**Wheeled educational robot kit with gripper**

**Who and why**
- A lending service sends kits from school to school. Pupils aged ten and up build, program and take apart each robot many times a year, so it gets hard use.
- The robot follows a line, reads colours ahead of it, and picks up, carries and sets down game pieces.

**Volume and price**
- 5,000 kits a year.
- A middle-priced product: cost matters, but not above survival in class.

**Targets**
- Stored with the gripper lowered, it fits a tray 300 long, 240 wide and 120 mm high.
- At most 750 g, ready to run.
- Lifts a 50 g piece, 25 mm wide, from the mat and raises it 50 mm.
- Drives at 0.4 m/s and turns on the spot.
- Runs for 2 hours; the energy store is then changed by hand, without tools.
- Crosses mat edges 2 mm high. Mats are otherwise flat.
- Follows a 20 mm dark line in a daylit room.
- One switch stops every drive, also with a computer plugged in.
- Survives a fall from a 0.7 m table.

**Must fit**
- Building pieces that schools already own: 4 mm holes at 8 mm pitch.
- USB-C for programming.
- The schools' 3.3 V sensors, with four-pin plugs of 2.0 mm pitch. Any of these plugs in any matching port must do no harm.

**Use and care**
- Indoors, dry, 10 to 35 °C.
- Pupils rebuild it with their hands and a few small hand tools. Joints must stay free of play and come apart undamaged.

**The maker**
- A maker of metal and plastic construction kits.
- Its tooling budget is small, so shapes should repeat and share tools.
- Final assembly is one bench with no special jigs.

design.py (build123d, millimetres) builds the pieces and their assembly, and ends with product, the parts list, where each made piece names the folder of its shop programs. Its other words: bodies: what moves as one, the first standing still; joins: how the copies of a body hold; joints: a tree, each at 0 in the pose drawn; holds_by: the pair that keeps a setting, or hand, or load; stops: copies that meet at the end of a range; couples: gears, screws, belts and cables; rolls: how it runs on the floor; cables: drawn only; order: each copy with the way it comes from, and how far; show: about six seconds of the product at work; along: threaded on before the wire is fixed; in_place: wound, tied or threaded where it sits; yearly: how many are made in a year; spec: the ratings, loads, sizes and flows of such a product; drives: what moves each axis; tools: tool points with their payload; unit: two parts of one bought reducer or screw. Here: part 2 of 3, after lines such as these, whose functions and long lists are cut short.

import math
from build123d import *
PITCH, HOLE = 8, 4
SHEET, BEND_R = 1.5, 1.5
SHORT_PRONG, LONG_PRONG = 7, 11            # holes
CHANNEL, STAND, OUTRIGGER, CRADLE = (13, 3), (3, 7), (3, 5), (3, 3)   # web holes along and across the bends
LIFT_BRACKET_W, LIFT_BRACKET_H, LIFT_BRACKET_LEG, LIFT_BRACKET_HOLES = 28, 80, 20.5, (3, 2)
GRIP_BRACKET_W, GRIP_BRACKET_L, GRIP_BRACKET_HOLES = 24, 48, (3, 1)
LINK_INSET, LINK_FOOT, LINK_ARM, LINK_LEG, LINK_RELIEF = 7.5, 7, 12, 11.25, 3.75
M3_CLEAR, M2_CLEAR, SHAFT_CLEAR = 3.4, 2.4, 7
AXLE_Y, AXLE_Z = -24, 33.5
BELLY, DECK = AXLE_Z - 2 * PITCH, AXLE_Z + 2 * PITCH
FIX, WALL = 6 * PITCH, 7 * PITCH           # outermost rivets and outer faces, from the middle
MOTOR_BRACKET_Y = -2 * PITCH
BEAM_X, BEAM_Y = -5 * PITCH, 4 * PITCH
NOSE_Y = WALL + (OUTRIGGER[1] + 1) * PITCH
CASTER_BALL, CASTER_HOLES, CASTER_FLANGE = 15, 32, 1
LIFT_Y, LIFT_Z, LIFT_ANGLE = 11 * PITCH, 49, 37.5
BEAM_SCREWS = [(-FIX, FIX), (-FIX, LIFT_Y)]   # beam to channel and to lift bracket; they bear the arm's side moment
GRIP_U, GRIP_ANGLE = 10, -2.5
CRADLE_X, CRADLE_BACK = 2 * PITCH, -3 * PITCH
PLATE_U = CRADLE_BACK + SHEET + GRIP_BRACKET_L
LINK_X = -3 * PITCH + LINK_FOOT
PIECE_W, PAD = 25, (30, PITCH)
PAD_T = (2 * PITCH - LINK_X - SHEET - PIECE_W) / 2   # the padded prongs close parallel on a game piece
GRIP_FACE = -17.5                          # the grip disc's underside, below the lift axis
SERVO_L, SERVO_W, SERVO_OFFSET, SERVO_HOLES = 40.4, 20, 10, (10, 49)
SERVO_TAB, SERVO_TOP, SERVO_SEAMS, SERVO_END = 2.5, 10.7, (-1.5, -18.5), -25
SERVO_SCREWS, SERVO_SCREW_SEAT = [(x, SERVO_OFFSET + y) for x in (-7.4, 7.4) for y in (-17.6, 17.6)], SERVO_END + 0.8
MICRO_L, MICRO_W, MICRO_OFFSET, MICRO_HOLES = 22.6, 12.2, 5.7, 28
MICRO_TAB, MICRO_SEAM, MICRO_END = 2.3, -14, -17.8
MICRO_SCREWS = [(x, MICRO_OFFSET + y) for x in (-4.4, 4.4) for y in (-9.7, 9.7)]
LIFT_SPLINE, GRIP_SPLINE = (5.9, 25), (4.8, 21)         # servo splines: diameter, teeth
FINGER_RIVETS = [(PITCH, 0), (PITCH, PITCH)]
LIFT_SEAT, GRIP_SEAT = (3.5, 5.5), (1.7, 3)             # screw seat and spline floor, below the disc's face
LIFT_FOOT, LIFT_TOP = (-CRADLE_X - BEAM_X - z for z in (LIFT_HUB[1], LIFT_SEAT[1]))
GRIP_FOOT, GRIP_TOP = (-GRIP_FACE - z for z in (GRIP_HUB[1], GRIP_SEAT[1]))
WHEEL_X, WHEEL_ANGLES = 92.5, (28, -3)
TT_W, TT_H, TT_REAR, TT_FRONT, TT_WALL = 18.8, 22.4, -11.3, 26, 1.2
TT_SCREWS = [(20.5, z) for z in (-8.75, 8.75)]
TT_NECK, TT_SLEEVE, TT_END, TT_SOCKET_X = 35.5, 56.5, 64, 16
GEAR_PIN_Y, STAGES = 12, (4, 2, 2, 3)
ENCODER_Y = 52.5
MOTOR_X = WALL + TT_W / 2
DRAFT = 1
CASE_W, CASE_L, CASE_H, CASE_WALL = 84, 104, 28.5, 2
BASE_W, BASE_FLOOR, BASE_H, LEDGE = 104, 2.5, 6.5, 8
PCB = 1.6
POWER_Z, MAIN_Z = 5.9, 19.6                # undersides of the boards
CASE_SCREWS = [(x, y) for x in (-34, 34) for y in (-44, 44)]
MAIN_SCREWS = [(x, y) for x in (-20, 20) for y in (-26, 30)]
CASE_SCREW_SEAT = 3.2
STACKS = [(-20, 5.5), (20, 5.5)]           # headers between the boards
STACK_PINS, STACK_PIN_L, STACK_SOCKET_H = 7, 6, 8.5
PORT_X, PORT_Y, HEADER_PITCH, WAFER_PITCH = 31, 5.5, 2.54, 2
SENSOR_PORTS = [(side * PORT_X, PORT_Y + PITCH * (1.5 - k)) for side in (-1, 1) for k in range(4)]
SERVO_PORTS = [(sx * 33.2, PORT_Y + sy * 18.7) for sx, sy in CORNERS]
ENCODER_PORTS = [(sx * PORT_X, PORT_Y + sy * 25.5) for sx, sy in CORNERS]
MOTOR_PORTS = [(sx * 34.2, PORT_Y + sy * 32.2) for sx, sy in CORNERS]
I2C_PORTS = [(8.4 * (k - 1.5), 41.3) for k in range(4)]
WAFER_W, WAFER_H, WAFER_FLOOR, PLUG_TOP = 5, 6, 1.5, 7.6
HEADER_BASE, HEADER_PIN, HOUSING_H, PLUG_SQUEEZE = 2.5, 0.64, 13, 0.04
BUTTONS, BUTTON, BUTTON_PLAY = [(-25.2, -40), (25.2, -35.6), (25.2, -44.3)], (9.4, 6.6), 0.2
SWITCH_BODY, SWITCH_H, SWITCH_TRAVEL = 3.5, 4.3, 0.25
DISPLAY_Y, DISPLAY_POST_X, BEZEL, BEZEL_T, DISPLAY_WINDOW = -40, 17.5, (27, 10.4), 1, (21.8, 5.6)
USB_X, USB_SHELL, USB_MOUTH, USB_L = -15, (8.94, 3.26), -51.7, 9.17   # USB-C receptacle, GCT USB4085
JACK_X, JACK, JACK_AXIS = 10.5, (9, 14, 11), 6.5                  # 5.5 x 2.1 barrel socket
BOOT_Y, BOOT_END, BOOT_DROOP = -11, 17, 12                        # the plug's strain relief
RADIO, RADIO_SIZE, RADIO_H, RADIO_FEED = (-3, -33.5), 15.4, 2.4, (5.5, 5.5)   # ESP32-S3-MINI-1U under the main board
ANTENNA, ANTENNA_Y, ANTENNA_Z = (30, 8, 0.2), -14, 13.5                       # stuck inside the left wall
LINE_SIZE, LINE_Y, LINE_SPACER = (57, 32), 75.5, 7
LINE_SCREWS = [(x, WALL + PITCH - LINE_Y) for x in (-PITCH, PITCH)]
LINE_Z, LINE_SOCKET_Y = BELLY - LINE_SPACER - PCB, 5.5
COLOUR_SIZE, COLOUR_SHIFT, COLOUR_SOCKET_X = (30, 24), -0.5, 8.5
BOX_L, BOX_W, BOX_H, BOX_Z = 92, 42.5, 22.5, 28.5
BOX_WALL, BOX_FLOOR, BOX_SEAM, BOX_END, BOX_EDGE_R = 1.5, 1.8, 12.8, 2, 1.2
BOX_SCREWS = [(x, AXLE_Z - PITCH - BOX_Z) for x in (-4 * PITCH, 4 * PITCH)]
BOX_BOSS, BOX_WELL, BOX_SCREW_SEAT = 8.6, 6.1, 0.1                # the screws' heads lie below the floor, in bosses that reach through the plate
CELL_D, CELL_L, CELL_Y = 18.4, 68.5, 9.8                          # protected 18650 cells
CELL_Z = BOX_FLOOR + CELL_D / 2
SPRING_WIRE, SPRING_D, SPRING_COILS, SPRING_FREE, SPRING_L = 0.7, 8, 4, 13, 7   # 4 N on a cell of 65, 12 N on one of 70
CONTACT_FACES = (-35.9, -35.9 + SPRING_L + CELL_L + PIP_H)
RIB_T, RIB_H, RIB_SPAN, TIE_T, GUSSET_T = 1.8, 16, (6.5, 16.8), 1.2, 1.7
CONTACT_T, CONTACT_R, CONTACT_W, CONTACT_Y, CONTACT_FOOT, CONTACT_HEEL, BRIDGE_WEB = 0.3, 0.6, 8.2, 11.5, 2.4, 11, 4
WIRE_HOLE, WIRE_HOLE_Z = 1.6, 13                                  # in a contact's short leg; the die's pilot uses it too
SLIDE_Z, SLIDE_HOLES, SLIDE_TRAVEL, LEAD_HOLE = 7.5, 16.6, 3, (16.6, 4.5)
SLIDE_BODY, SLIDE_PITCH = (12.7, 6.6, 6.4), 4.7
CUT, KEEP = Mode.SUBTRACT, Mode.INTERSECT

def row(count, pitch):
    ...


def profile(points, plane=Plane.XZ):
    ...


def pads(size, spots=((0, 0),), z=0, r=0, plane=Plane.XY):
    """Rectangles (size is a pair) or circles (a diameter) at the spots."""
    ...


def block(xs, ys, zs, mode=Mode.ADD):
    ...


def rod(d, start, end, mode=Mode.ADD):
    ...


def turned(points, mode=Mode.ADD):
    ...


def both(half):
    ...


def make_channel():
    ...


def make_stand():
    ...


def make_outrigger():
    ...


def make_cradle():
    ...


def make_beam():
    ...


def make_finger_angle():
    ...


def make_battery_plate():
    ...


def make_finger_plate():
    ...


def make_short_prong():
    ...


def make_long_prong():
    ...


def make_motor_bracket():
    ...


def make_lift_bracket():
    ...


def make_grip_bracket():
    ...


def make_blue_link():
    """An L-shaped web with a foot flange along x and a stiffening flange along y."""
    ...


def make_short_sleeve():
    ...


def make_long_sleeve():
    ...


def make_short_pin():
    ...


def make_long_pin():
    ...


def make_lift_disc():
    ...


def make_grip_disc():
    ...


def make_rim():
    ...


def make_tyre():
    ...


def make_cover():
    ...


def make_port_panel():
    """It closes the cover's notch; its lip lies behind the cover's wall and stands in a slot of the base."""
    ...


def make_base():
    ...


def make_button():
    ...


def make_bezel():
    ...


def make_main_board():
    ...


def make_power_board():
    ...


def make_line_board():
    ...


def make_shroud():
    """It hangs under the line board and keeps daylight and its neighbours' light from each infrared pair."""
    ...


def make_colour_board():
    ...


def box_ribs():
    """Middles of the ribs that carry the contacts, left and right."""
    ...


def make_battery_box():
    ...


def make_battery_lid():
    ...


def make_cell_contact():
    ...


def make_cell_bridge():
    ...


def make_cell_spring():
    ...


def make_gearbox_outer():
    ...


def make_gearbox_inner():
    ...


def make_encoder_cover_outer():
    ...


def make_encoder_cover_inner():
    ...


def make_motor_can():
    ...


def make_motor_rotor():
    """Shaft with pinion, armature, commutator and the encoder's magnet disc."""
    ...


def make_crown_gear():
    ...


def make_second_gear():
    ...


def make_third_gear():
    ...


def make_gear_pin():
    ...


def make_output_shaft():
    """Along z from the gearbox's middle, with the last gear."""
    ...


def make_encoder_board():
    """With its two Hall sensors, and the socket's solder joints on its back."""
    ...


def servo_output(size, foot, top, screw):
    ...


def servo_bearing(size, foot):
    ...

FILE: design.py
def make_lift_servo_top():
    middle, end = [(0, SERVO_OFFSET)], SERVO_OFFSET + SERVO_L / 2
    holes = [(x, SERVO_OFFSET + y) for x in both(SERVO_HOLES[0] / 2) for y in both(SERVO_HOLES[1] / 2)]
    with BuildPart() as part:
        extrude(pads((SERVO_W, SERVO_L), middle, SERVO_SEAMS[0], 1.2), SERVO_TOP - SERVO_SEAMS[0])
        chamfer(part.edges().group_by(Axis.Z)[-1], 0.5)
        extrude(pads((15.5, end - 3), [(0, (end - 3) / 2)], SERVO_TOP, 1.5), 0.6)
        rod(13, (0, 0, SERVO_TOP), (0, 0, LIFT_FOOT - 0.5))
        extrude(pads((SERVO_W - 1, 55), middle, r=1.5), SERVO_TAB)
        extrude(pads(HOLE + 0.2, holes), SERVO_TAB, mode=CUT)
        extrude(pads((2.4, 4), [(x, y + math.copysign(2, y)) for x, y in holes]), SERVO_TAB, mode=CUT)
        for side in (-1, 1):   # a rib on each tab
            rib = [(SERVO_L / 2, SERVO_TAB), (SERVO_L / 2, SERVO_TAB + 2), (27, SERVO_TAB)]
            extrude(profile([(SERVO_OFFSET + side * y, z) for y, z in rib], Plane.YZ), 0.7, both=True)
        extrude(pads(2, SERVO_SCREWS, SERVO_SEAMS[0]), 4, mode=CUT)
        servo_bearing(LIFT_SPLINE, LIFT_FOOT)
    return part.part


def make_lift_servo_middle():
    with BuildPart() as part:
        extrude(pads((SERVO_W, SERVO_L), [(0, SERVO_OFFSET)], SERVO_SEAMS[1], 1.2), SERVO_SEAMS[0] - SERVO_SEAMS[1])
        extrude(pads(2, SERVO_SCREWS), SERVO_END, mode=CUT)
    return part.part


def make_lift_servo_bottom():
    with BuildPart() as part:
        extrude(pads((SERVO_W, SERVO_L), [(0, SERVO_OFFSET)], SERVO_END, 1.2), SERVO_SEAMS[1] - SERVO_END)
        chamfer(part.edges().group_by(Axis.Z)[0], 0.6)
        extrude(pads(3.6, SERVO_SCREWS, SERVO_END), SERVO_SCREW_SEAT - SERVO_END, mode=CUT)
        extrude(pads(2, SERVO_SCREWS), SERVO_END, mode=CUT)
    return part.part


def make_lift_servo_output():
    return servo_output(LIFT_SPLINE, LIFT_FOOT, LIFT_TOP, 3)


def make_grip_servo_case():
    middle = [(0, MICRO_OFFSET)]
    with BuildPart() as part:
        extrude(pads((MICRO_W, MICRO_L), middle, MICRO_SEAM, 0.8), 6.7 - MICRO_SEAM)
        extrude(pads((MICRO_W, 32.4), middle, r=0.8), MICRO_TAB)
        extrude(pads(2.2, [(0, MICRO_OFFSET + y) for y in both(MICRO_HOLES / 2)]), MICRO_TAB, mode=CUT)
        rod(11, (0, 0, 0), (0, 0, GRIP_FOOT - 0.4))
        rod(5.6, (0, 6, 0), (0, 6, GRIP_FOOT - 0.4))
        extrude(pads(1.2, MICRO_SCREWS, MICRO_SEAM), 14, mode=CUT)
        servo_bearing(GRIP_SPLINE, GRIP_FOOT)
    return part.part


def make_grip_servo_bottom():
    with BuildPart() as part:
        extrude(pads((MICRO_W, MICRO_L), [(0, MICRO_OFFSET)], MICRO_END, 0.8), MICRO_SEAM - MICRO_END)
        chamfer(part.edges().group_by(Axis.Z)[0], 0.3)
        extrude(pads(2.2, MICRO_SCREWS, MICRO_END), 0.8, mode=CUT)
        extrude(pads(1.2, MICRO_SCREWS, MICRO_END), MICRO_SEAM - MICRO_END, mode=CUT)
    return part.part


def make_grip_servo_screw():
    with BuildPart() as part:
        extrude(pads(2.2), -0.8)
        extrude(pads(1.2), 16)
        cross_recess(-0.8, 1.3, 0.4)
    return part.part


def make_grip_servo_output():
    return servo_output(GRIP_SPLINE, GRIP_FOOT, GRIP_TOP, 2.5)


# ---- Bought sockets, plugs and switches; each stands on z = 0
def wafer_socket(pins):
    length = WAFER_PITCH * pins + 1.4
    with BuildPart() as part:
        extrude(pads((length + 1.2, WAFER_W)), WAFER_H)
        extrude(pads((length, WAFER_W - 1.4), z=WAFER_FLOOR), WAFER_H, mode=CUT)
        extrude(pads((length - 5.4, 2), [(0, -WAFER_W / 2)], WAFER_FLOOR + 1), WAFER_H, mode=CUT)
        extrude(pads((length + 2, 1), z=WAFER_H - 1.6), WAFER_H, mode=CUT)
        extrude(pads((0.5, 0.5), [(x, 0) for x in row(pins, WAFER_PITCH)], WAFER_FLOOR), 3.4)
    return part.part


def wafer_plug(pins):
    length = WAFER_PITCH * pins + 1.4
    with BuildPart() as part:
        extrude(pads((length + PLUG_SQUEEZE, WAFER_W - 1.4 + PLUG_SQUEEZE), z=WAFER_FLOOR), PLUG_TOP - WAFER_FLOOR)
        extrude(pads((length + 1, WAFER_W - 0.6), z=WAFER_H + 0.6), PLUG_TOP - WAFER_H - 0.6)
        extrude(pads((length - 5.6, 1.2), [(0, 0.6 - WAFER_W / 2)], WAFER_FLOOR + 1.2), 4)   # key
        extrude(pads((0.5, 0.5), [(x, 0) for x in row(pins, WAFER_PITCH)], WAFER_FLOOR), 3.6, mode=CUT)
        extrude(pads((1.5, 1.8), [(x, 0) for x in row(pins, WAFER_PITCH)], PLUG_TOP), -1.5, mode=CUT)
    return part.part


def header_spots(pins, rows):
    return [(x, y) for x in row(pins, HEADER_PITCH) for y in row(rows, HEADER_PITCH)]


def pin_header(pins, rows=1, length=4.6):
    with BuildPart() as part:
        extrude(pads((pins * HEADER_PITCH, rows * HEADER_PITCH)), HEADER_BASE)
        extrude(pads((HEADER_PIN, HEADER_PIN), header_spots(pins, rows), HEADER_BASE), length)
    return part.part


def pin_housing(pins, rows=1, height=HOUSING_H):
    with BuildPart() as part:
        extrude(pads((pins * HEADER_PITCH, rows * HEADER_PITCH), z=HEADER_BASE), height)
        extrude(pads((HEADER_PIN - PLUG_SQUEEZE,) * 2, header_spots(pins, rows), HEADER_BASE), 6, mode=CUT)
        if rows == 1:   # wire pockets and latch windows
            extrude(pads((1.8, 1.8), header_spots(pins, 1), HEADER_BASE + height), -2, mode=CUT)
            extrude(pads((1.6, 0.8), [(x, HEADER_PITCH / 2) for x in row(pins, HEADER_PITCH)], HEADER_BASE + 5), 2.5, mode=CUT)
    return part.part


def make_display():
    with BuildPart() as part:
        extrude(pads((HEADER_PITCH, 4 * HEADER_PITCH), [(DISPLAY_POST_X, 0)]), 2.4)
        extrude(pads((HEADER_PITCH, 2 * HEADER_PITCH), [(-DISPLAY_POST_X, 2)]), 2.4)   # a short post, clear of the USB socket's legs
        extrude(pads((38, 12), z=2.4), 1.1)
        extrude(pads((30, 11.5), z=3.5), 1.4)
    return part.part


def make_radio():
    """Board, shield, and the antenna's socket in one corner."""
    with BuildPart() as part:
        extrude(pads((RADIO_SIZE - 1.4,) * 2), RADIO_H)
        extrude(pads((5, 5), [RADIO_FEED]), RADIO_H, mode=CUT)
        extrude(pads((RADIO_SIZE,) * 2), 0.8)
        extrude(pads(2, [RADIO_FEED]), RADIO_H)
    return part.part


def make_antenna():
    with BuildPart() as part:
        extrude(pads(ANTENNA[:2], r=1), ANTENNA[2])
        extrude(pads((4, 2.4)), 1.2)
    return part.part


def make_tact_switch():
    with BuildPart() as part:
        extrude(pads((6, 6)), SWITCH_BODY)
        turned([(0, 1.8 - SWITCH_TRAVEL), (2.3, 1.8 - SWITCH_TRAVEL), (2.3, 2.8), (1.8, 2.8), (1.8, SWITCH_BODY), (0, SWITCH_BODY)], CUT)
    return part.part


def make_tact_plunger():
    with BuildPart() as part:
        turned([(0, 1.8), (2.2, 1.8), (2.2, 2.8), (1.75, 2.8), (1.75, SWITCH_H), (0, SWITCH_H)])
    return part.part


def make_usb_socket():
    """Its mouth at y = 0."""
    with BuildPart() as part:
        extrude(pads(USB_SHELL, [(0, USB_SHELL[1] / 2)], r=1.3, plane=Plane.XZ), -USB_L)
        extrude(pads((8.34, 2.56), [(0, USB_SHELL[1] / 2)], r=1.1, plane=Plane.XZ), -6.2, mode=CUT)
        extrude(pads((6.69, 0.7), [(0, USB_SHELL[1] / 2)], -1.6, plane=Plane.XZ), -4.7)
    return part.part


def make_barrel_socket():
    """Its mouth at y = 0."""
    with BuildPart() as part:
        block(both(JACK[0] / 2), (0, 3.5), (0, JACK[2]))
        block(both(JACK[0] / 2), (0, JACK[1]), (0, JACK_AXIS))
        rod(8, (0, 0, JACK_AXIS), (0, JACK[1], JACK_AXIS))
        rod(5.5, (0, 0, JACK_AXIS), (0, 9, JACK_AXIS), CUT)
        rod(2.1, (0, 1.5, JACK_AXIS), (0, 9, JACK_AXIS))
    return part.part


def make_barrel_plug():
    """The barrel runs along +y from the socket's mouth, the boot along +x."""
    with BuildPart() as part:
        block((-5, 6.5), (-15.5, -3), both(4.5))
        fillet(part.edges(), 3)
        rod(7.6, (0, -4, 0), (0, -1, 0))
        rod(5.5 + PLUG_SQUEEZE, (0, -1, 0), (0, 9, 0))
        rod(2.1, (0, 1, 0), (0, 9, 0), CUT)
        rod(4.4, (0, BOOT_Y, 0), (BOOT_END, BOOT_Y, 0))
        for k in range(4):
            rod(7.4 - 0.6 * k, (5.5 + 2.9 * k, BOOT_Y, 0), (7.7 + 2.9 * k, BOOT_Y, 0))
        extrude(profile([(6, -3.5), (15, -2.6), (15, 2.6), (6, 3.5)], Plane.XZ.offset(-BOOT_Y)), 0.6, both=True)   # webs between the rings
    return part.part


def make_slide_switch():
    """Its face on z = 0, its body below."""
    with BuildPart() as part:
        extrude(pads((SLIDE_HOLES + 4, SLIDE_BODY[1]), r=1), -1.2)
        extrude(pads(SLIDE_BODY[:2]), -SLIDE_BODY[2])
        extrude(pads(3.2, [(x, 0) for x in both(SLIDE_HOLES / 2)]), -2)
        extrude(pads(2, [(x, 0) for x in both(SLIDE_HOLES / 2)]), -2, mode=CUT)
        extrude(pads((3 + SLIDE_TRAVEL, 3.1)), -1, mode=CUT)
        extrude(pads((5.2 + SLIDE_TRAVEL, 4.1), z=-1), -2.1, mode=CUT)
        extrude(pads((1, 0.5), [(x, 0) for x in row(3, SLIDE_PITCH)], -SLIDE_BODY[2]), -2)
    return part.part


def make_slide_knob():
    with BuildPart() as part:
        extrude(pads((5, 4), z=-1.05), -2)
        extrude(pads((3, 3), z=-1.05), 4.6)
    return part.part


# ---- Other bought parts
def make_caster():
    """About the ball's centre."""
    r, top = CASTER_BALL / 2, BELLY - CASTER_BALL / 2
    with BuildPart() as part:
        with BuildSketch(Plane.XY.offset(top)) as flange:
            Circle(11.5)
            with Locations(*[(x, 0) for x in both(CASTER_HOLES / 2)]):
                Circle(4)
            make_hull(flange.edges())
        extrude(amount=-CASTER_FLANGE)
        turned([(0, top), (10.5, top), (10.5, 3), (9, 1.5), (9, -2), (7.6, -3.6), (0, -3.6)])
        Sphere(r + 0.05, mode=CUT)
        extrude(pads(M3_CLEAR, [(x, 0) for x in both(CASTER_HOLES / 2)], top), -CASTER_FLANGE, mode=CUT)
    return part.part


def make_caster_ball():
    with BuildPart() as part:
        Sphere(CASTER_BALL / 2)
    return part.part


def make_cell():
    with BuildPart() as part:
        extrude(pads(CELL_D), CELL_L - 1.2)
        chamfer(part.edges().filter_by(GeomType.CIRCLE), 0.45)
        extrude(pads(6.6), CELL_L)
    return part.part


def make_lead_tie():
    """Drawn tight round the twin lead, which runs along z."""
    with BuildPart() as part:
        extrude(pads((5.2, 3.6), r=1.7), 2.5)
        extrude(pads((4, 3), [(0, 2.8)]), 2.5)
        extrude(pads((3.3, 1.65), r=0.8), 2.5, mode=CUT)
    return part.part


def make_spacer():
    with BuildPart() as part:
        extrude(pads(6), LINE_SPACER)
        Hole(1.6)
    return part.part


def make_prong_pad():
    """Foam with its adhesive on z = 0."""
    with BuildPart() as part:
        extrude(pads(PAD, r=2), PAD_T)
    return part.part


def cross_recess(z, size, deep):
    for slot in ((size, size / 4), (size / 4, size)):
        extrude(pads(slot, z=z), deep, both=True, mode=CUT)


def pan_screw(d, length, head, height, point=0):
    tip = [(0.2, -length), (d / 2, point - length)] if point else [(0.38 * d, -length), (d / 2, 0.12 * d - length)]
    with BuildPart() as part:
        turned([(0, -length), *tip, (d / 2, 0), (head / 2, 0), (head / 2, 0.45 * height), (0.42 * head, 0.8 * height), (0.29 * head, height), (0, height)])
        cross_recess(height, d, 0.55 * height)
    return part.part


def button_screw(d, length, head, height, flange=0):
    """flange: the diameter of an ISO 7380-2 screw's collar."""
    with BuildPart() as part:
        turned([(0, -length), (0.38 * d, -length), (d / 2, 0.12 * d - length), (d / 2, 0), (head / 2, 0), (head / 2, 0.15 * height), (0.455 * head, 0.4 * height), (0.26 * head, height), (0, height)])
        if flange:
            extrude(pads(flange), 0.4 * height)
        with BuildSketch(Plane.XY.offset(height)):
            RegularPolygon(d / 3, 6, major_radius=False)
        extrude(amount=-1.1, mode=CUT)
    return part.part


def nut(d, flats, height, insert=0):
    """insert: the height of a nylon-insert nut's collar."""
    with BuildPart() as part:
        with BuildSketch():
            RegularPolygon(flats / 2, 6, major_radius=False)
        extrude(amount=height)
        turned([(0, 0), (flats / 2, 0), (0.6 * flats, 0.17 * height), (0.6 * flats, 0.83 * height), (flats / 2, height), (0, height)], KEEP)
        if insert:
            turned([(0, height), (0.47 * flats, height), (0.4 * flats, height + insert), (0, height + insert)])
        Hole(d / 2)
    return part.part


def make_flange_nut():
    """DIN 6923 M3; its flange covers a grid hole."""
    with BuildPart() as part:
        add(nut(3, 5.5, 4))
        turned([(1.5, 0), (4, 0), (4, 0.6), (2.6, 1.3), (1.5, 1.3)])
    return part.part


# ---- Where the pieces stand
X, Y, Z = Vector(1, 0, 0), Vector(0, 1, 0), Vector(0, 0, 1)


def at(origin, z=Z, x=None):
    return Location(Plane(origin, x_dir=x if x is not None else (Y if abs(z.X) else X), z_dir=z))


SIDES = (1, -1)
SIDE_NAMES = ("right", "left")
CASE = Pos(0, 0, DECK)
MAIN_TOP, POWER_TOP = Pos(0, 0, DECK + MAIN_Z + PCB), Pos(0, 0, DECK + POWER_Z + PCB)
MOTORS = [Location((side * MOTOR_X, AXLE_Y, AXLE_Z), (0, 90 - 90 * side, 0)) for side in SIDES]
WHEELS = [at((side * WHEEL_X, AXLE_Y, AXLE_Z), X * side) * Rot(0, 0, turn) for side, turn in zip(SIDES, WHEEL_ANGLES)]
LIFT_SERVO = at((BEAM_X, LIFT_Y, LIFT_Z), X)
LIFT = Location((0, LIFT_Y, LIFT_Z), (LIFT_ANGLE, 0, 0))
LIFT_DISC = LIFT * at((-CRADLE_X, 0, 0), X)
GRIP_SERVO = LIFT * at((0, GRIP_U, 0), -Z)
GRIP = LIFT * Location((0, GRIP_U, 0), (0, 0, GRIP_ANGLE))
GRIP_DISC = GRIP * at((0, 0, GRIP_FACE), -Z)
LINK_U = PLATE_U + SHEET
PRONG_PADS = [LIFT * at((LINK_X + SHEET, LINK_U + LINK_INSET + (SHORT_PRONG - 1.5) * PITCH, -3 * PITCH), X),
              GRIP * at((2 * PITCH, (LONG_PRONG - 2.5) * PITCH, GRIP_FACE - PITCH), -X)]
BOX = at((0, -WALL - SHEET, BOX_Z), -Y)
SLIDE = BOX * at((BOX_WALL + 0.15 - BOX_L / 2, 0, SLIDE_Z), -X)
SPRING_SEATS, CELL_SEATS = ([BOX * at((face, side * y, CELL_Z), X * -side) for side, face in zip((-1, 1), CONTACT_FACES)] for y in (CONTACT_Y, CELL_Y))
LINE = Pos(0, LINE_Y, LINE_Z)
COLOUR = at((FIX, NOSE_Y, AXLE_Z), Y, -X)
CASTER = Pos(0, FIX, CASTER_BALL / 2)
RADIO_AT = CASE * at((*RADIO, MAIN_Z), -Z, -X)
ANTENNA_AT = CASE * Pos(CASE_WALL - CASE_W / 2, ANTENNA_Y, BASE_H) * Rot(0, DRAFT, 0) * at((0, 0, ANTENNA_Z - BASE_H), X)
JACK_AT = POWER_TOP * Pos(JACK_X, -CASE_L / 2, 0)
BARREL_PLUG = JACK_AT * Pos(0, 0, JACK_AXIS) * Rot(0, BOOT_DROOP, 0)
WAFERS = [MAIN_TOP * Pos(*spot) for spot in SENSOR_PORTS + ENCODER_PORTS] + [MAIN_TOP * Pos(*spot) * Rot(0, 0, 90) for spot in I2C_PORTS]
ANALOG_3, ENCODER_1, ENCODER_2, I2C_4 = 7, 8, 9, 15
PLUGGED = (ANALOG_3, ENCODER_1, ENCODER_2, I2C_4)
SIDE_WAFERS = [LINE * at((0, LINE_SOCKET_Y, PCB + WAFER_W / 2), -Y, -X), COLOUR * at((COLOUR_SOCKET_X, 0, PCB + WAFER_W / 2), X, -Y)]
MOTOR_WAFERS = [motor * at((TT_SOCKET_X - WAFER_H, ENCODER_Y + PCB + WAFER_W / 2, 0), X, Z) for motor in MOTORS]
SERVO_HEADERS, MOTOR_HEADERS = ([MAIN_TOP * Pos(*spot) for spot in spots] for spots in (SERVO_PORTS, MOTOR_PORTS))
STACK_AT = [POWER_TOP * Pos(*spot) * Rot(0, 0, 90) for spot in STACKS]
STACK_SLACK = MAIN_Z - POWER_Z - PCB - HEADER_BASE - STACK_SOCKET_H
ROWS = [AXLE_Z + z for z in both(PITCH)]

# Rivets by joint: colour (white ones are long), body, the piece that the shoulders catch, and where the heads lie
RIVETS = {
    "rear channel": ("White", "frame", "Channel-1", [at((x, -FIX, DECK + BASE_FLOOR)) for x in both(FIX)]),
    "front channel": ("White", "frame", "Channel-2", [at((x, FIX, DECK + BASE_FLOOR)) for x in both(FIX)]),
    "right motor": ("White", "frame", "Motor bracket-1", [at((FIX, MOTOR_BRACKET_Y + y, DECK + BASE_FLOOR)) for y in both(2 * PITCH)]),
    "left motor": ("White", "frame", "Motor bracket-2", [at((-FIX, MOTOR_BRACKET_Y + y, DECK + BASE_FLOOR)) for y in both(2 * PITCH)]),
    "lift servo": ("White", "frame", "Lift bracket-1", [LIFT_SERVO * Pos(x, SERVO_OFFSET + y, SERVO_TAB) for x in both(SERVO_HOLES[0] / 2) for y in both(SERVO_HOLES[1] / 2)]),
    "cradle": ("White", "cradle", "Lift disc-1", [LIFT * at((SHEET - CRADLE_X, CRADLE_BACK + PITCH, v), X) for v in both(PITCH)]),
    "finger angle": ("Black", "finger", "Grip disc-1", [GRIP * at((x, u, GRIP_FACE - SHEET), -Z) for x, u in FINGER_RIVETS]),
    "stand": ("Black", "frame", "Channel-2", [at((x, WALL + SHEET, z), Y) for x in both(PITCH) for z in ROWS]),
    "outrigger": ("Black", "frame", "Channel-2", [at((FIX, WALL + SHEET, z), Y) for z in ROWS]),
    "colour board": ("Black", "frame", "Outrigger-1", [at((FIX, NOSE_Y + PCB, z), Y) for z in ROWS]),
    "beam rear": ("Black", "frame", "Channel-1", [at((-FIX, -FIX, BELLY - SHEET), -Z)]),
    "lift bracket": ("Black", "frame", "Lift bracket-1", [at((-FIX, LIFT_Y + y, BELLY - SHEET), -Z) for y in both(PITCH)]),
    "grip bracket": ("Black", "cradle", "Grip bracket-1", [LIFT * at((x, CRADLE_BACK, PITCH), -Y) for x in both(PITCH)]),
    "finger plate": ("Black", "cradle", "Grip bracket-1", [LIFT * at((x, LINK_U, PITCH), Y) for x in both(PITCH)]),
    "blue link": ("Black", "cradle", "Finger plate-1", [LIFT * at((-3 * PITCH, LINK_U + SHEET, v), Y) for v in (0, -PITCH)]),
    "short prong": ("Black", "cradle", "Blue link-1", [LIFT * at((LINK_X + SHEET, LINK_U + LINK_INSET + k * PITCH, -3 * PITCH), X) for k in (1, 3)]),
    "long prong": ("Black", "finger", "Finger angle-1", [GRIP * at((2 * PITCH + SHEET, u, GRIP_FACE - PITCH), X) for u in (0, 2 * PITCH)]),
}


def rivet_places(kind):
    return [place for k, _, _, places in RIVETS.values() if k == kind for place in places]


if __name__ == "__main__":
    channel_piece, motor_bracket, rim, tyre, button = make_channel(), make_motor_bracket(), make_rim(), make_tyre(), make_button()
    short_sleeve, long_sleeve, short_pin, long_pin = make_short_sleeve(), make_long_sleeve(), make_short_pin(), make_long_pin()
    socket, plug, m3_nut, m3_screw = wafer_socket(4), wafer_plug(4), nut(3, 5.5, 2.4, 1.6), pan_screw(3, 8, 5.6, 2.4)

    def each(places, piece):
        return [place * piece for place in places]

    left_rib, right_rib = box_ribs()
    assembly = Compound(children=[
        CASE * make_base(),  # Base-1
        CASE * make_cover(),  # Cover-1
        CASE * make_port_panel(),  # Port panel-1
        *each([MAIN_TOP * Pos(x, y, SWITCH_H) for x, y in BUTTONS], button),  # Button
        CASE * Pos(0, DISPLAY_Y, CASE_H - BEZEL_T) * make_bezel(),  # Bezel-1
        CASE * Pos(0, 0, MAIN_Z) * make_main_board(),  # Main board-1
        CASE * Pos(0, 0, POWER_Z) * make_power_board(),  # Power board-1
        *each(WAFERS, socket),  # Port socket
        *each(SERVO_HEADERS, pin_header(3)),  # Servo header
        *each(MOTOR_HEADERS, pin_header(2)),  # Motor header
        *each(STACK_AT, pin_header(STACK_PINS, 2, STACK_PIN_L)),  # Stack header
        *each([place * Pos(0, 0, STACK_SLACK) for place in STACK_AT], pin_housing(STACK_PINS, 2, STACK_SOCKET_H)),  # Stack socket
        *each([MAIN_TOP * Pos(*spot) for spot in BUTTONS], make_tact_switch()),  # Tact switch
        *each([MAIN_TOP * Pos(*spot) for spot in BUTTONS], make_tact_plunger()),  # Tact plunger
        MAIN_TOP * Pos(0, DISPLAY_Y) * make_display(),  # Display-1
        RADIO_AT * make_radio(),  # Radio module-1
        ANTENNA_AT * make_antenna(),  # Antenna-1
        CASE * Location((USB_X, USB_MOUTH, MAIN_Z), (0, 180, 0)) * make_usb_socket(),  # USB socket-1
        JACK_AT * make_barrel_socket(),  # Barrel socket-1
        *each([CASE * at((x, y, MAIN_Z), -Z) for x, y in MAIN_SCREWS], pan_screw(2.2, 6.5, 4.2, 1.8, 1.8)),  # Board screw
        *each([CASE * at((x, y, CASE_SCREW_SEAT), -Z) for x, y in CASE_SCREWS], pan_screw(2.9, 13, 5.5, 2.4, 2.3)),  # Case screw
        at((0, -WALL, AXLE_Z), Y) * channel_piece,  # Channel-1
        at((0, WALL, AXLE_Z), -Y) * channel_piece,  # Channel-2
        *each([at((side * WALL, MOTOR_BRACKET_Y, DECK), -Z, Y * -side) for side in SIDES], motor_bracket),  # Motor bracket
        *each(MOTORS, make_gearbox_inner()),  # Gearbox inner
        *each(MOTORS, make_gearbox_outer()),  # Gearbox outer
        *each(MOTORS, make_encoder_cover_inner()),  # Encoder cover inner
        *each(MOTORS, make_encoder_cover_outer()),  # Encoder cover outer
        *each(MOTORS, make_motor_can()),  # Motor can
        *each(MOTORS, make_motor_rotor()),  # Motor rotor
        *each(MOTORS, make_encoder_board()),  # Encoder board
        *each(MOTOR_WAFERS, wafer_socket(6)),  # Encoder socket
        *each([motor * Pos(0, GEAR_PIN_Y) for motor in MOTORS], make_gear_pin()),  # Gear pin
        *each([motor * Pos(0, GEAR_PIN_Y) for motor in MOTORS], make_crown_gear()),  # Crown gear
        *each(MOTORS, make_second_gear()),  # Second gear
        *each([motor * Pos(0, GEAR_PIN_Y) for motor in MOTORS], make_third_gear()),  # Third gear
        *each([wheel * Pos(0, 0, MOTOR_X - WHEEL_X) for wheel in WHEELS], make_output_shaft()),  # Output shaft
        *each([motor * at((TT_W / 2, y, z), X) for motor in MOTORS for y, z in TT_SCREWS], pan_screw(3, 25, 5.6, 2.4)),  # Motor screw
        *each([motor * at((-TT_W / 2 - SHEET, y, z), -X) for motor in MOTORS for y, z in TT_SCREWS], m3_nut),  # Motor nut
        *each(WHEELS, rim),  # Rim
        *each(WHEELS, tyre),  # Tyre
        CASTER * make_caster(),  # Caster-1
        CASTER * make_caster_ball(),  # Caster ball-1
        *each([at((x, FIX, BELLY - CASTER_FLANGE), -Z) for x in both(CASTER_HOLES / 2)], m3_screw),  # Caster screw
        *each([at((x, FIX, BELLY + SHEET)) for x in both(CASTER_HOLES / 2)], m3_nut),  # Caster nut
        at((0, -WALL, AXLE_Z - PITCH), -Y) * make_battery_plate(),  # Battery plate-1
        BOX * make_battery_box(),  # Battery box-1
        BOX * make_battery_lid(),  # Battery lid-1
        *each([BOX * Pos(left_rib, y) for y in both(CONTACT_Y)], make_cell_contact()),  # Cell contact
        BOX * Pos(right_rib, 0) * Rot(0, 0, 180) * make_cell_bridge(),  # Cell bridge-1
        *each(SPRING_SEATS, make_cell_spring()),  # Cell spring
        *each([seat * Pos(0, 0, SPRING_L) for seat in CELL_SEATS], make_cell()),  # Cell
        BOX * at((BOX_WALL + 0.15 - BOX_L / 2, *LEAD_HOLE), X) * make_lead_tie(),  # Lead tie-1
        SLIDE * make_slide_switch(),  # Slide switch-1
        SLIDE * Pos(SLIDE_TRAVEL / 2, 0) * make_slide_knob(),  # Slide knob-1
        *each([SLIDE * Pos(x, 0, BOX_WALL + 0.1) for x in both(SLIDE_HOLES / 2)], pan_screw(2, 4, 4, 1.6)),  # Switch screw
        *each([BOX * Pos(x, y, BOX_SCREW_SEAT) for x, y in BOX_SCREWS], button_screw(3, 8, 5.7, 1.65)),  # Box screw
        *each([at((x, y, BELLY - SHEET), -Z) for x, y in BEAM_SCREWS], button_screw(3, 8, 5.2, 1.65, 6.9)),  # Beam screw
        *each([BOX * at((x, y, -2 * SHEET), -Z) for x, y in BOX_SCREWS] + [at((x, y, BELLY + SHEET)) for x, y in BEAM_SCREWS], make_flange_nut()),  # Flange nut
        at((0, WALL, BELLY + (STAND[1] + 1) * PITCH / 2), Y) * make_stand(),  # Stand-1
        LINE * make_line_board(),  # Line board-1
        LINE * make_shroud(),  # Shroud-1
        *each([LINE * Pos(x, y, PCB) for x, y in LINE_SCREWS], make_spacer()),  # Spacer
        *each([LINE * at((x, y, 0), -Z) for x, y in LINE_SCREWS], pan_screw(3, 16, 5.6, 2.4)),  # Line screw
        *each([LINE * Pos(x, y, PCB + LINE_SPACER + SHEET) for x, y in LINE_SCREWS], m3_nut),  # Line nut
        at((WALL, (WALL + NOSE_Y) / 2, AXLE_Z), -X, Z) * make_outrigger(),  # Outrigger-1
        COLOUR * make_colour_board(),  # Colour board-1
        *each(SIDE_WAFERS, socket),  # Sensor socket
        at((BEAM_X, BEAM_Y, BELLY), -Z, -Y) * make_beam(),  # Beam-1
        at((BEAM_X, LIFT_Y, BELLY + LIFT_BRACKET_H / 2), -X, -Y) * make_lift_bracket(),  # Lift bracket-1
        LIFT_SERVO * make_lift_servo_top(),  # Lift servo top-1
        LIFT_SERVO * make_lift_servo_middle(),  # Lift servo middle-1
        LIFT_SERVO * make_lift_servo_bottom(),  # Lift servo bottom-1
        *each([LIFT_SERVO * at((x, y, SERVO_SCREW_SEAT), -Z) for x, y in SERVO_SCREWS], pan_screw(2, 26, 3.4, 1.6)),  # Lift servo screw
        LIFT_SERVO * Rot(0, 0, LIFT_ANGLE) * make_lift_servo_output(),  # Lift servo output-1
        LIFT_DISC * make_lift_disc(),  # Lift disc-1
        LIFT_DISC * Pos(0, 0, -LIFT_SEAT[0]) * m3_screw,  # Lift disc screw-1
        LIFT * at((0, CRADLE_BACK, 0), Y, Z) * make_cradle(),  # Cradle-1
        LIFT * Pos(0, PLATE_U - GRIP_BRACKET_L / 2) * make_grip_bracket(),  # Grip bracket-1
        GRIP_SERVO * make_grip_servo_case(),  # Grip servo case-1
        GRIP_SERVO * make_grip_servo_bottom(),  # Grip servo bottom-1
        *each([GRIP_SERVO * Pos(x, y, MICRO_END + 0.8) for x, y in MICRO_SCREWS], make_grip_servo_screw()),  # Grip servo screw
        GRIP_SERVO * Rot(0, 0, -GRIP_ANGLE) * make_grip_servo_output(),  # Grip servo output-1
        *each([GRIP_SERVO * Pos(0, MICRO_OFFSET + y, MICRO_TAB) for y in both(MICRO_HOLES / 2)], pan_screw(2, 10, 4, 1.6)),  # Tab screw
        *each([GRIP_SERVO * at((0, MICRO_OFFSET + y, -SHEET), -Z) for y in both(MICRO_HOLES / 2)], nut(2, 4, 1.6)),  # Tab nut
        GRIP_DISC * make_grip_disc(),  # Grip disc-1
        GRIP_DISC * Pos(0, 0, -GRIP_SEAT[0]) * pan_screw(2.5, 6, 5, 2.1),  # Grip disc screw-1
        GRIP * at((2 * PITCH, PITCH, GRIP_FACE), -Z, -Y) * make_finger_angle(),  # Finger angle-1
        GRIP * at((2 * PITCH, (LONG_PRONG - 1) * PITCH / 2, GRIP_FACE - PITCH), X) * make_long_prong(),  # Long prong-1
        LIFT * at((-PITCH, PLATE_U, 0), Y) * make_finger_plate(),  # Finger plate-1
        LIFT * at((LINK_X, LINK_U, -3 * PITCH - LINK_INSET), -X, Z) * make_blue_link(),  # Blue link-1
        LIFT * at((LINK_X, LINK_U + LINK_INSET + (SHORT_PRONG + 1) * PITCH / 2, -3 * PITCH), X) * make_short_prong(),  # Short prong-1
        *each(PRONG_PADS, make_prong_pad()),  # Prong pad
        *each(rivet_places("White"), long_sleeve),  # White sleeve
        *each(rivet_places("White"), long_pin),  # White pin
        *each(rivet_places("Black"), short_sleeve),  # Black sleeve
        *each(rivet_places("Black"), short_pin),  # Black pin
        *each([WAFERS[k] for k in PLUGGED] + SIDE_WAFERS, plug),  # Port plug
        *each(MOTOR_WAFERS, wafer_plug(6)),  # Encoder plug
        *each(SERVO_HEADERS[2:], pin_housing(3)),  # Servo plug
        *each(MOTOR_HEADERS[:2], pin_housing(2)),  # Motor plug
        BARREL_PLUG * make_barrel_plug(),  # Barrel plug-1
    ])


# ---- The product
def copies(name, count):
    return [f"{name}-{k + 1}" for k in range(count)]


def point(place, *spot):
    return [round(v, 2) for v in (place * Pos(*spot)).position]


def way(place, vector=Z):
    return [round(v, 4) for v in (place * Pos(vector)).position - place.position]


def rivets(joint):
    """Sleeve, pin and place of each rivet of that joint."""
    kind, _, _, places = RIVETS[joint]
    first = sum(len(RIVETS[j][3]) for j in list(RIVETS)[:list(RIVETS).index(joint)] if RIVETS[j][0] == kind)
    return [(f"{kind} sleeve-{first + k + 1}", f"{kind} pin-{first + k + 1}", place) for k, place in enumerate(places)]


def rivets_on(body):
    return [name for joint in RIVETS if RIVETS[joint][1] == body for sleeve, pin, _ in rivets(joint) for name in (sleeve, pin)]


def put(names, side=None, travel=12):
    return {"put": [names] if isinstance(names, str) else names, **({"from": list(side), "travel": travel} if side is not None else {})}


def riveting(*joints):
    return [put(name, way(place), 9) for joint in joints for sleeve, pin, place in rivets(joint) for name in (sleeve, pin)]


def made(folder, material, finish, **more):
    return {"folder": folder, "material": material, "finish": finish, **more}


def bought(name, finish, grams, material="PA6", **more):
    return {"bought": name, "finish": finish, "grams": grams, "material": material, **more}


def tapped(d, pitch, start, end):
    return {"male": False, "d": d, "pitch": pitch, "from": list(start), "to": list(end)}


ALUMINIUM, HARD_ALUMINIUM, SILVER = "aluminium 5052-H32", "aluminium 6061-T6", "aluminium"
WHITE, BLACK, CREAM, BLUE, NAVY = "#f4f4f2 plastic", "#141416 plastic", "#e9e4cf plastic", "#1450e0 plastic", "#101c4c plastic"
GEARMOTOR = "TT gear motor 6 V 0.8 A with 1:48 gearbox and Hall encoder"
LIFT_UNIT, GRIP_UNIT = "standard servo 5 V 1.5 A, 180 deg, metal gears", "micro servo 5 V 0.6 A, 180 deg, metal gears"
TACT, SLIDE_UNIT, CASTER_UNIT = "tact switch 6 x 6 with return dome, 50 mA", "slide switch 30 V 5 A with detent", "ball caster 15 mm"
GEARMOTOR_PARTS = ["Gearbox inner", "Gearbox outer", "Encoder cover inner", "Encoder cover outer", "Motor can", "Motor rotor", "Encoder board", "Encoder socket",
                   "Gear pin", "Crown gear", "Second gear", "Third gear", "Output shaft"]
TRAIN = [("wheel", "Output shaft"), ("third gear", "Third gear"), ("second gear", "Second gear"), ("crown gear", "Crown gear"), ("rotor", "Motor rotor")]
LIFT_PARTS = ["Lift servo top-1", "Lift servo middle-1", "Lift servo bottom-1", *copies("Lift servo screw", 4), "Lift servo output-1"]
GRIP_PARTS = ["Grip servo case-1", "Grip servo bottom-1", *copies("Grip servo screw", 4), "Grip servo output-1"]
ON_MAIN_BOARD = [*copies("Port socket", 16), *copies("Servo header", 4), *copies("Motor header", 4), "Display-1"]
PLUGS = [*zip(copies("Port plug", 6), [f"Port socket-{k + 1}" for k in PLUGGED] + copies("Sensor socket", 2), [WAFERS[k] for k in PLUGGED] + SIDE_WAFERS),
         *zip(copies("Encoder plug", 2), copies("Encoder socket", 2), MOTOR_WAFERS),
         *zip(copies("Servo plug", 2), copies("Servo header", 4)[2:], SERVO_HEADERS[2:]),
         *zip(copies("Motor plug", 2), copies("Motor header", 2), MOTOR_HEADERS)]
GRIP_TIP = point(GRIP, 2 * PITCH, (LONG_PRONG - 1) * PITCH, GRIP_FACE - PITCH)


# ---- Leads. A route's row is the middle of a ribbon and the way across it, from its first wire to its last.
WIRE_D, POWER_WIRE_D = 1.3, 1.6
INSULATION = {"black": "#121214", "red": "#c02a48", "yellow": "#d2c040", "green": "#109c8c", "blue": "#1434c8", "white": "#eeeef2", "brown": "#56303a", "orange": "#d98440"}
MOTOR_WIRES, SENSOR_WIRES, SERVO_WIRES = ("black", "red", "yellow", "green", "blue", "white"), ("blue", "white", "red", "black"), ("brown", "red", "orange")


def ribbon(rows, count, place=Pos(), body="frame", d=WIRE_D):
    """For each wire, its points along the route."""
    return [[(body, point(place, *(Vector(middle) + Vector(across).normalized() * lane))) for middle, across in rows] for lane in row(count, d + 0.05)]


def leaving(place, z, count, pitch, body="frame"):
    """For each wire, its end in a plug or gland, and the way out of it."""
    return [[(body, point(place, x, 0, z), way(place))] for x in row(count, pitch)]


def entering(*where):
    return [[(body, spot, [-v for v in out])] for (body, spot, out), in leaving(*where)]


def lead(colours, *stretches, d=WIRE_D):
    return [{"d": d, "finish": f"{INSULATION[colour]} plastic", "through": [list(stop) for stretch in wire for stop in stretch]} for colour, *wire in zip(colours, *stretches)]


def motor_lead(side, power_arch, signal_arch, route):
    """Two wires from the motor port and four from the encoder port join in one ribbon."""
    port, hand = (1, 0)[side], SIDES[side]
    starts = leaving(MOTOR_HEADERS[port], HOUSING_TOP, 2, hand * HEADER_PITCH) + leaving(WAFERS[PLUGGED[1 + port]], PLUG_TOP, 4, WAFER_PITCH)
    return lead(MOTOR_WIRES, starts, ribbon(power_arch, 2) + ribbon(signal_arch, 4), ribbon(route, 6), entering(MOTOR_WAFERS[side], PLUG_TOP, 6, WAFER_PITCH))


HOUSING_TOP = HEADER_BASE + HOUSING_H
RIGHT_MOTOR_LEAD = motor_lead(
    0, [((37.5, -30, 91.3), (1, 1, 0)), ((43.3, -36.3, 86), (1, 1, 0)), ((48.5, -41.5, 70), (1, 2, 0))],
    [((34.5, -21.3, 83.4), (1, 0.6, 0)), ((42, -24.8, 83.2), (1, 1.4, 0)), ((47, -31, 77), (1, 2, 0)), ((51, -37, 67), (1, 2, 0))],
    [((54.5, -42.5, 57), (1, 3, 0)), ((55.8, -44.6, 47), Y), ((50, -45, 38.5), Y), ((42, -41, 33), (1, 1.4, 0)), ((38, -28, 29), X), ((38, -2, 25), X),
     ((44, 13, 20.5), (1, -1, 0)), ((58, 17, 18.8), -Y), ((73, 17, 19.3), -Y), ((83.5, 18, 25.5), (-0.3, -0.7, 0.7)), ((89, 24, 31.5), (0, -0.3, 1)), ((87.8, 30.4, 33.4), Z)])
LEFT_MOTOR_LEAD = motor_lead(
    1, [((-38, -30, 91.3), (-1, 1, 0)), ((-43.5, -35, 86.5), (0, 1, 0)), ((-48, -38.5, 72), (0, 1, 0))],
    [((-32.5, -20.8, 85), (1, -0.3, 0)), ((-35.5, -25, 92), (1, -0.8, 0)), ((-41, -33, 89), (0.6, -1, 0)), ((-47.5, -42.5, 73), -Y)],
    [((-53.5, -44, 58), -Y), ((-55.5, -44.6, 47), -Y), ((-50, -45, 38.5), -Y), ((-42, -41, 34), (1, -1.4, 0)), ((-38, -28, 32), X), ((-38, -2, 34), X),
     ((-43, 11, 41), (-1, -1, 0)), ((-52, 14.5, 46.3), -Y), ((-63, 14.5, 48), -Y), ((-76, 15.5, 46.5), -Y), ((-85, 19, 40.5), (0.3, -0.7, -0.7)), ((-89, 24.5, 35.5), (0, -0.3, -1)),
     ((-87.8, 30.4, 33.6), -Z)])
LINE_LEAD = lead(SENSOR_WIRES, leaving(WAFERS[I2C_4], PLUG_TOP, 4, WAFER_PITCH), ribbon(
    [((9.5, 42.5, 84), Y), ((0.5, 47, 86), (0.3, 1, 0)), ((-9.5, 51.5, 83), (0.3, 1, 0)), ((-17, 56.5, 73), (-0.6, 1, 0)), ((-19.5, 59, 56), -X), ((-19.5, 60, 32), -X),
     ((-18, 63, 20.5), (-1, 0, -0.8)), ((-12, 68, 14.6), (-0.2, 0, -1)), ((-4.5, 69, 13.8), (0.5, -0.3, -1))], 4), entering(SIDE_WAFERS[0], PLUG_TOP, 4, -WAFER_PITCH))
COLOUR_LEAD = lead(SENSOR_WIRES, leaving(WAFERS[ANALOG_3], PLUG_TOP, 4, WAFER_PITCH), ribbon(
    [((33.4, -4.2, 83.2), (1, -0.5, 0)), ((39, 1, 82.8), (1, -1, 0)), ((44.5, 6, 76), (0.5, -1, 0)), ((49.5, 11, 64), -Y), ((54, 15.5, 51), -Y), ((52, 20.5, 39), (0.3, -1, 0)),
     ((43, 29, 26), (1, -1, 0)), ((34, 39, 15.5), X), ((29, 50, 14), X), ((26.5, 62, 16.5), (1, 0.2, -0.5)), ((26, 75, 23), (0.3, 0.4, -1)), ((26, 90, 32), -Z), ((24.8, 101, 33.5), -Z),
     ((26.8, 106.1, 33.5), -Z)], 4), entering(SIDE_WAFERS[1], PLUG_TOP, 4, -WAFER_PITCH))
# The lift servo's spare length is wound round the foot of its bracket.
COIL = [(-44.5, 101), (-40, 106.5), (-34.5, 101), (-34.5, 75), (-40, 69.5), (-44.5, 75)]
LIFT_LEAD = lead(SERVO_WIRES, leaving(SERVO_HEADERS[3], HOUSING_TOP, 3, -HEADER_PITCH), ribbon(
    [((-35.5, 26, 90.5), (-1, 1, 0)), ((-42, 31, 89), (-0.5, 1, 0)), ((-49, 34, 76), Y), ((-54, 38, 58), Y), ((-54.5, 45, 42), (0, 1, 1)), ((-54, 57, 29), Z), ((-44, 65, 24.8), Z),
     *[((x, y, 24.6), Z) for x, y in COIL[3::-1]], *[((x, y, 28.6), Z) for x, y in COIL[:0:-1]], ((-49, 103, 29), Z), ((-58.5, 93, 31), (0, 1, 1))], 3),
    entering(LIFT_SERVO * at((0, SERVO_OFFSET - SERVO_L / 2, SERVO_END + 3.5), -Y), 0, 3, WIRE_D))
# The grip servo's lead passes the lift axis and leaves by the cradle's rear corner; a loose bight under the deck gives the 20 mm that the lift draws.
GRIP_LEAD = lead(SERVO_WIRES, leaving(SERVO_HEADERS[2], HOUSING_TOP, 3, HEADER_PITCH), ribbon(
    [((36.5, 26.3, 91.5), (1, -0.5, 0)), ((43, 29.5, 89.8), (1, -1, 0)), ((47, 31, 79), (0.5, -1, 0)), ((53, 30.5, 63), -Y), ((54.3, 31, 50), -Y), ((51, 35, 36), -Y),
     ((39, 37, 30), (0, -1, -0.5)), ((26, 36, 29), -Z), ((21, 30, 24), (-0.5, 0, -1)), ((26, 25, 15), (-0.3, 0.5, -1)), ((38, 30, 10.5), (0.7, -0.3, -0.6)), ((42, 46, 11.5), X),
     ((37, 62, 12.5), (1, 1, 0)), ((24, 76, 14.5), (0.6, 1, 0)), ((12, 82, 17), Y)], 3),
    ribbon([((-4, -22, -21), (0, 1, -0.7)), ((-11.5, -13, -16), (0.2, 1, -1)), ((-13.8, -5, -7.5), (0, 1, -0.6)), ((-14, 0, 2), Y), ((-13, 6, 12.5), (0, 1, -1)), ((-10.8, 15, 16.5), -Z),
            ((-6.2, 20.8, 15.9), (1, 0, -2))], 3, LIFT, "cradle"),
    entering(GRIP_SERVO * at((0, MICRO_OFFSET - MICRO_L / 2, MICRO_SEAM), -Y), 0, 3, WIRE_D, "cradle"))
# Inside the box the plus wire ends on the switch and the minus wire on its contact; the tie behind the wall takes any pull
CONTACT_X, SWITCH_PIN_X = box_ribs()[0] - RIB_T / 2 - CONTACT_T - POWER_WIRE_D / 2, BOX_WALL + SLIDE_BODY[2] + 1.2 - BOX_L / 2
IN_BOX = [[(-41.6, 17.4, 4.6), (-39.6, 17.9, 9), (-40.2, 16.2, 15.8), (-40.6, 6, 17.5), (-40.2, -4, 16), (CONTACT_X, -CONTACT_Y, WIRE_HOLE_Z)],
          [(-41.6, 15.6, 4.4), (-40.1, 15, 9), (-41, 12.6, 12.2), (-40.8, 7.2, 12.4), (-37.8, SLIDE_PITCH, 12.2), (SWITCH_PIN_X + 0.3, SLIDE_PITCH, SLIDE_Z + 1)]]
BATTERY_LEAD = lead(("black", "black"), leaving(BARREL_PLUG * at((0, BOOT_Y, 0), X), BOOT_END, 2, POWER_WIRE_D), ribbon(
    [((39, -61, 55.5), Y), ((51, -58, 51), (-0.5, 1, 0)), ((57.5, -52.5, 44), (-1, 0.3, 0)), ((53, -50.5, 35.5), (-0.6, 0, 0.8)), ((40, -51, 32), Z), ((-38, -51, 32), Z),
     ((-50, -50.5, 35), (0.5, 0, 0.8)), ((-56.5, -54, 41), (1, -0.3, 0.2)), ((-53, -61, 44.8), (0.6, 0.3, -0.8)), ((-46, -62, BOX_Z + LEAD_HOLE[0]), -Z)], 2, d=POWER_WIRE_D),
    [[("frame", point(BOX, *spot)) for spot in wire] for wire in IN_BOX], d=POWER_WIRE_D)
SWITCH_WIRE = lead(("red",), [[("frame", point(BOX, *spot)) for spot in ((CONTACT_X, CONTACT_Y, WIRE_HOLE_Z + 0.5), (CONTACT_X, 5.5, 14.6), (SWITCH_PIN_X + 0.3, 1.2, 12.4), (SWITCH_PIN_X + 0.3, 0, SLIDE_Z + 1))]],
                   d=POWER_WIRE_D)
ANTENNA_LEAD = lead(("black",), [[("frame", point(RADIO_AT, *RADIO_FEED, RADIO_H)), *[("frame", point(CASE, *spot)) for spot in ((-13, -25, 15), (-28, -17, 13.8))],
                                  ("frame", point(ANTENNA_AT, 0, 0, 1.2))]], d=1.1)

product = {
    "name": "Two-wheel classroom robot with lifting gripper",
    "yearly": 5000,
    "pieces": {
        **{name: made(name.lower().replace(" ", "_"), ALUMINIUM, SILVER) for name in (
            "Channel", "Stand", "Outrigger", "Cradle", "Beam", "Finger angle", "Battery plate", "Finger plate", "Motor bracket", "Lift bracket", "Grip bracket")},
        "Short prong": made("short_prong", HARD_ALUMINIUM, SILVER),
        "Long prong": made("long_prong", HARD_ALUMINIUM, SILVER),
        "Blue link": made("blue_link", ALUMINIUM, "#0f6fd0 anodised aluminium"),
        "Base": made("base", "ABS", "#0a86a6 plastic"),
        "Cover": made("cover", "ABS", WHITE),
        "Port panel": made("port_panel", "ABS", WHITE),
        "Button": made("button", "ABS", WHITE),
        "Bezel": made("bezel", "PC", "#26282c plastic"),
        "Main board": made("main_board", "FR4", BLACK),
        "Power board": made("power_board", "FR4", BLACK),
        "Line board": made("line_board", "FR4", BLACK),
        "Shroud": made("shroud", "ABS", BLACK),
        "Colour board": made("colour_board", "FR4", BLACK),
        "Rim": made("rim", "ABS", BLUE),
        "Tyre": made("tyre", "TPE", "#b4c0e0 rubber"),   # milky and translucent
        "Lift disc": made("lift_disc", "PA6", NAVY),
        "Grip disc": made("grip_disc", "PA6", NAVY),
        "White sleeve": made("long_sleeve", "PA6", WHITE, flexible=True),
        "White pin": made("long_pin", "PA6", WHITE),
        "Black sleeve": made("short_sleeve", "PA6", BLACK, flexible=True),
        "Black pin": made("short_pin", "PA6", BLACK),
        "Battery box": made("battery_box", "ABS", "#222326 plastic"),
        "Battery lid": made("battery_lid", "ABS", "#222326 plastic"),
        "Cell contact": made("cell_contact", "phosphor bronze", "nickel", flexible=True),
        "Cell bridge": made("cell_bridge", "phosphor bronze", "nickel", flexible=True),
        "Cell spring": made("cell_spring", "spring steel", "nickel"),
        "Gearbox inner": bought(GEARMOTOR, BLUE, 3.3, "ABS"),
        "Gearbox outer": bought(GEARMOTOR, BLUE, 3.3, "ABS"),
        "Encoder cover inner": bought(GEARMOTOR, BLUE, 1.8, "ABS"),
        "Encoder cover outer": bought(GEARMOTOR, BLUE, 2.4, "ABS"),
        "Motor can": bought(GEARMOTOR, "zinc steel", 12, "steel DC01"),
        "Motor rotor": bought(GEARMOTOR, "copper", 8, "steel C45"),
        "Encoder board": bought(GEARMOTOR, BLACK, 1.5, "FR4"),
        "Encoder socket": bought(GEARMOTOR, WHITE, 0.5),
        "Gear pin": bought(GEARMOTOR, "steel", 0.4, "steel C45"),
        "Crown gear": bought(GEARMOTOR, WHITE, 0.9, "acetal (POM)"),
        "Second gear": bought(GEARMOTOR, WHITE, 0.6, "acetal (POM)"),
        "Third gear": bought(GEARMOTOR, WHITE, 0.7, "acetal (POM)"),
        "Output shaft": bought(GEARMOTOR, WHITE, 2.3, "acetal (POM)"),
        "Lift servo top": bought(LIFT_UNIT, BLACK, 20),
        "Lift servo middle": bought(LIFT_UNIT, "#46a8e0 anodised aluminium", 28, "aluminium 6061-T6"),
        "Lift servo bottom": bought(LIFT_UNIT, BLACK, 4),
        "Lift servo screw": bought(LIFT_UNIT, "nickel", 0.6, "steel C45"),
        "Lift servo output": bought(LIFT_UNIT, "brass", 3, "brass C360", threads=[tapped(3, 0.5, (0, 0, LIFT_TOP), (0, 0, LIFT_TOP - 7))]),
        "Grip servo case": bought(GRIP_UNIT, "#343436 plastic", 10.5, "PC"),   # smoky and translucent
        "Grip servo bottom": bought(GRIP_UNIT, "#424244 plastic", 1, "PC"),
        "Grip servo screw": bought(GRIP_UNIT, "nickel", 0.15, "steel C45"),
        "Grip servo output": bought(GRIP_UNIT, "brass", 1.2, "brass C360", threads=[tapped(2.5, 0.45, (0, 0, GRIP_TOP), (0, 0, GRIP_TOP - 7))]),
        "Caster": bought(CASTER_UNIT, "zinc steel", 12, "steel DC01"),
        "Caster ball": bought(CASTER_UNIT, "chrome", 14, "bearing steel 100Cr6"),
        "Cell": bought("protected lithium-ion cell 18650, 3.7 V 2600 mAh", "#2f7fc0 plastic", 47, "steel DC01"),
        "Slide switch": bought(SLIDE_UNIT, "nickel", 2, "steel DC01", threads=[tapped(2, 0.4, (x, 0, 0), (x, 0, -2)) for x in both(SLIDE_HOLES / 2)]),

        "Slide knob": bought(SLIDE_UNIT, BLACK, 0.1),
        "Tact switch": bought(TACT, BLACK, 0.2),
        "Tact plunger": bought(TACT, BLACK, 0.05),
        "Display": bought("OLED module 0.91 inch 128 x 32, 3.3 V 0.07 W", "#55555e plastic", 2.5, "glass"),
        "Radio module": bought("Wi-Fi and Bluetooth module ESP32-S3-MINI-1U, 3.3 V", "nickel", 1.2, "FR4"),
        "Antenna": bought("self-adhesive foil antenna 2.4 GHz with lead and U.FL plug", BLACK, 0.4, "PET"),
        "Port socket": bought("wafer socket 2.0 mm, 4 pins, upright, 2 A", CREAM, 0.3),
        "Sensor socket": bought("wafer socket 2.0 mm, 4 pins, side entry, 2 A", CREAM, 0.3),
        "Port plug": bought("crimp plug 2.0 mm, 4 pins, 2 A", WHITE, 0.3),
        "Encoder plug": bought("crimp plug 2.0 mm, 6 pins, 2 A", WHITE, 0.4),
        "Servo header": bought("pin header 2.54 mm, 1 x 3, short pins, 3 A", BLACK, 0.2),
        "Motor header": bought("pin header 2.54 mm, 1 x 2, short pins, 3 A", BLACK, 0.1),
        "Servo plug": bought("crimp plug 2.54 mm, 1 x 3, 3 A", BLACK, 0.5),
        "Motor plug": bought("crimp plug 2.54 mm, 1 x 2, 3 A", BLACK, 0.3),
        "Stack header": bought("pin header 2.54 mm, 2 x 7, 3 A", BLACK, 0.9),
        "Stack socket": bought("socket strip 2.54 mm, 2 x 7, 3 A", BLACK, 1.3),
        "USB socket": bought("USB-C receptacle GCT USB4085, 16 pins, through-hole", "nickel", 0.8, "stainless steel 304"),
        "Barrel socket": bought("barrel socket 5.5 x 2.1, 5 A", BLACK, 1.6),
        "Barrel plug": bought("angled barrel plug 5.5 x 2.1, 5 A", "#202124 plastic", 4, "PVC"),
        "Lead tie": bought("cable tie 2.5 mm", BLACK, 0.1),
        "Spacer": bought("nylon spacer 6 x 3.2 x 7", WHITE, 0.2),
        "Prong pad": bought("self-adhesive closed-cell foam pad 30 x 8 x 3.25, 25% at 25 kPa", "#141416 rubber", 0.2, "TPE"),
        "Beam screw": bought("flanged button head screw ISO 7380-2 M3 x 8", "zinc steel", 0.7, "bolt steel 23MnB4", threads=[{**tapped(3, 0.5, (0, 0, 0), (0, 0, -8)), "male": True}]),
        "Flange nut": bought("serrated flange nut DIN 6923 M3", "zinc steel", 0.7, "cold-heading steel C10C", threads=[tapped(3, 0.5, (0, 0, 0), (0, 0, 4))]),
        # The box, disc, tab and switch screws come with a thread-locking patch
        **{name: {"bought": size} for name, size in (
            ("Board screw", "TAPPING 2.2x6.5"), ("Case screw", "TAPPING 2.9x13"), ("Motor screw", "ISO7045 M3x25"), ("Caster screw", "ISO7045 M3x8"),
            ("Line screw", "ISO7045 M3x16"), ("Lift disc screw", "ISO7045 M3x8"), ("Grip disc screw", "ISO7045 M2.5x6"), ("Tab screw", "ISO7045 M2x10"),
            ("Switch screw", "ISO7045 M2x4"), ("Box screw", "ISO7380 M3x8"), ("Motor nut", "ISO10511 M3"), ("Caster nut", "ISO10511 M3"),
            ("Line nut", "ISO10511 M3"), ("Tab nut", "ISO4032 M2"))},
    },
    "bodies": {
        "frame": [],
        **{f"{side} wheel": [f"Output shaft-{n}", f"Rim-{n}", f"Tyre-{n}"] for n, side in enumerate(SIDE_NAMES, 1)},
        **{f"{side} {body}": [f"{piece}-{n}"] for n, side in enumerate(SIDE_NAMES, 1) for body, piece in TRAIN[1:]},
        "caster ball": ["Caster ball-1"],
        "cradle": ["Lift servo output-1", "Lift disc-1", "Lift disc screw-1", "Cradle-1", "Grip bracket-1", *GRIP_PARTS[:-1], *copies("Tab screw", 2), *copies("Tab nut", 2),
                   "Finger plate-1", "Blue link-1", "Short prong-1", "Prong pad-1", *rivets_on("cradle")],
        "finger": ["Grip servo output-1", "Grip disc-1", "Grip disc screw-1", "Finger angle-1", "Long prong-1", "Prong pad-2", *rivets_on("finger")],
        **{f"button {n}": [f"Button-{n}", f"Tact plunger-{n}"] for n in (1, 2, 3)},
        "power switch": ["Slide knob-1"],
    },
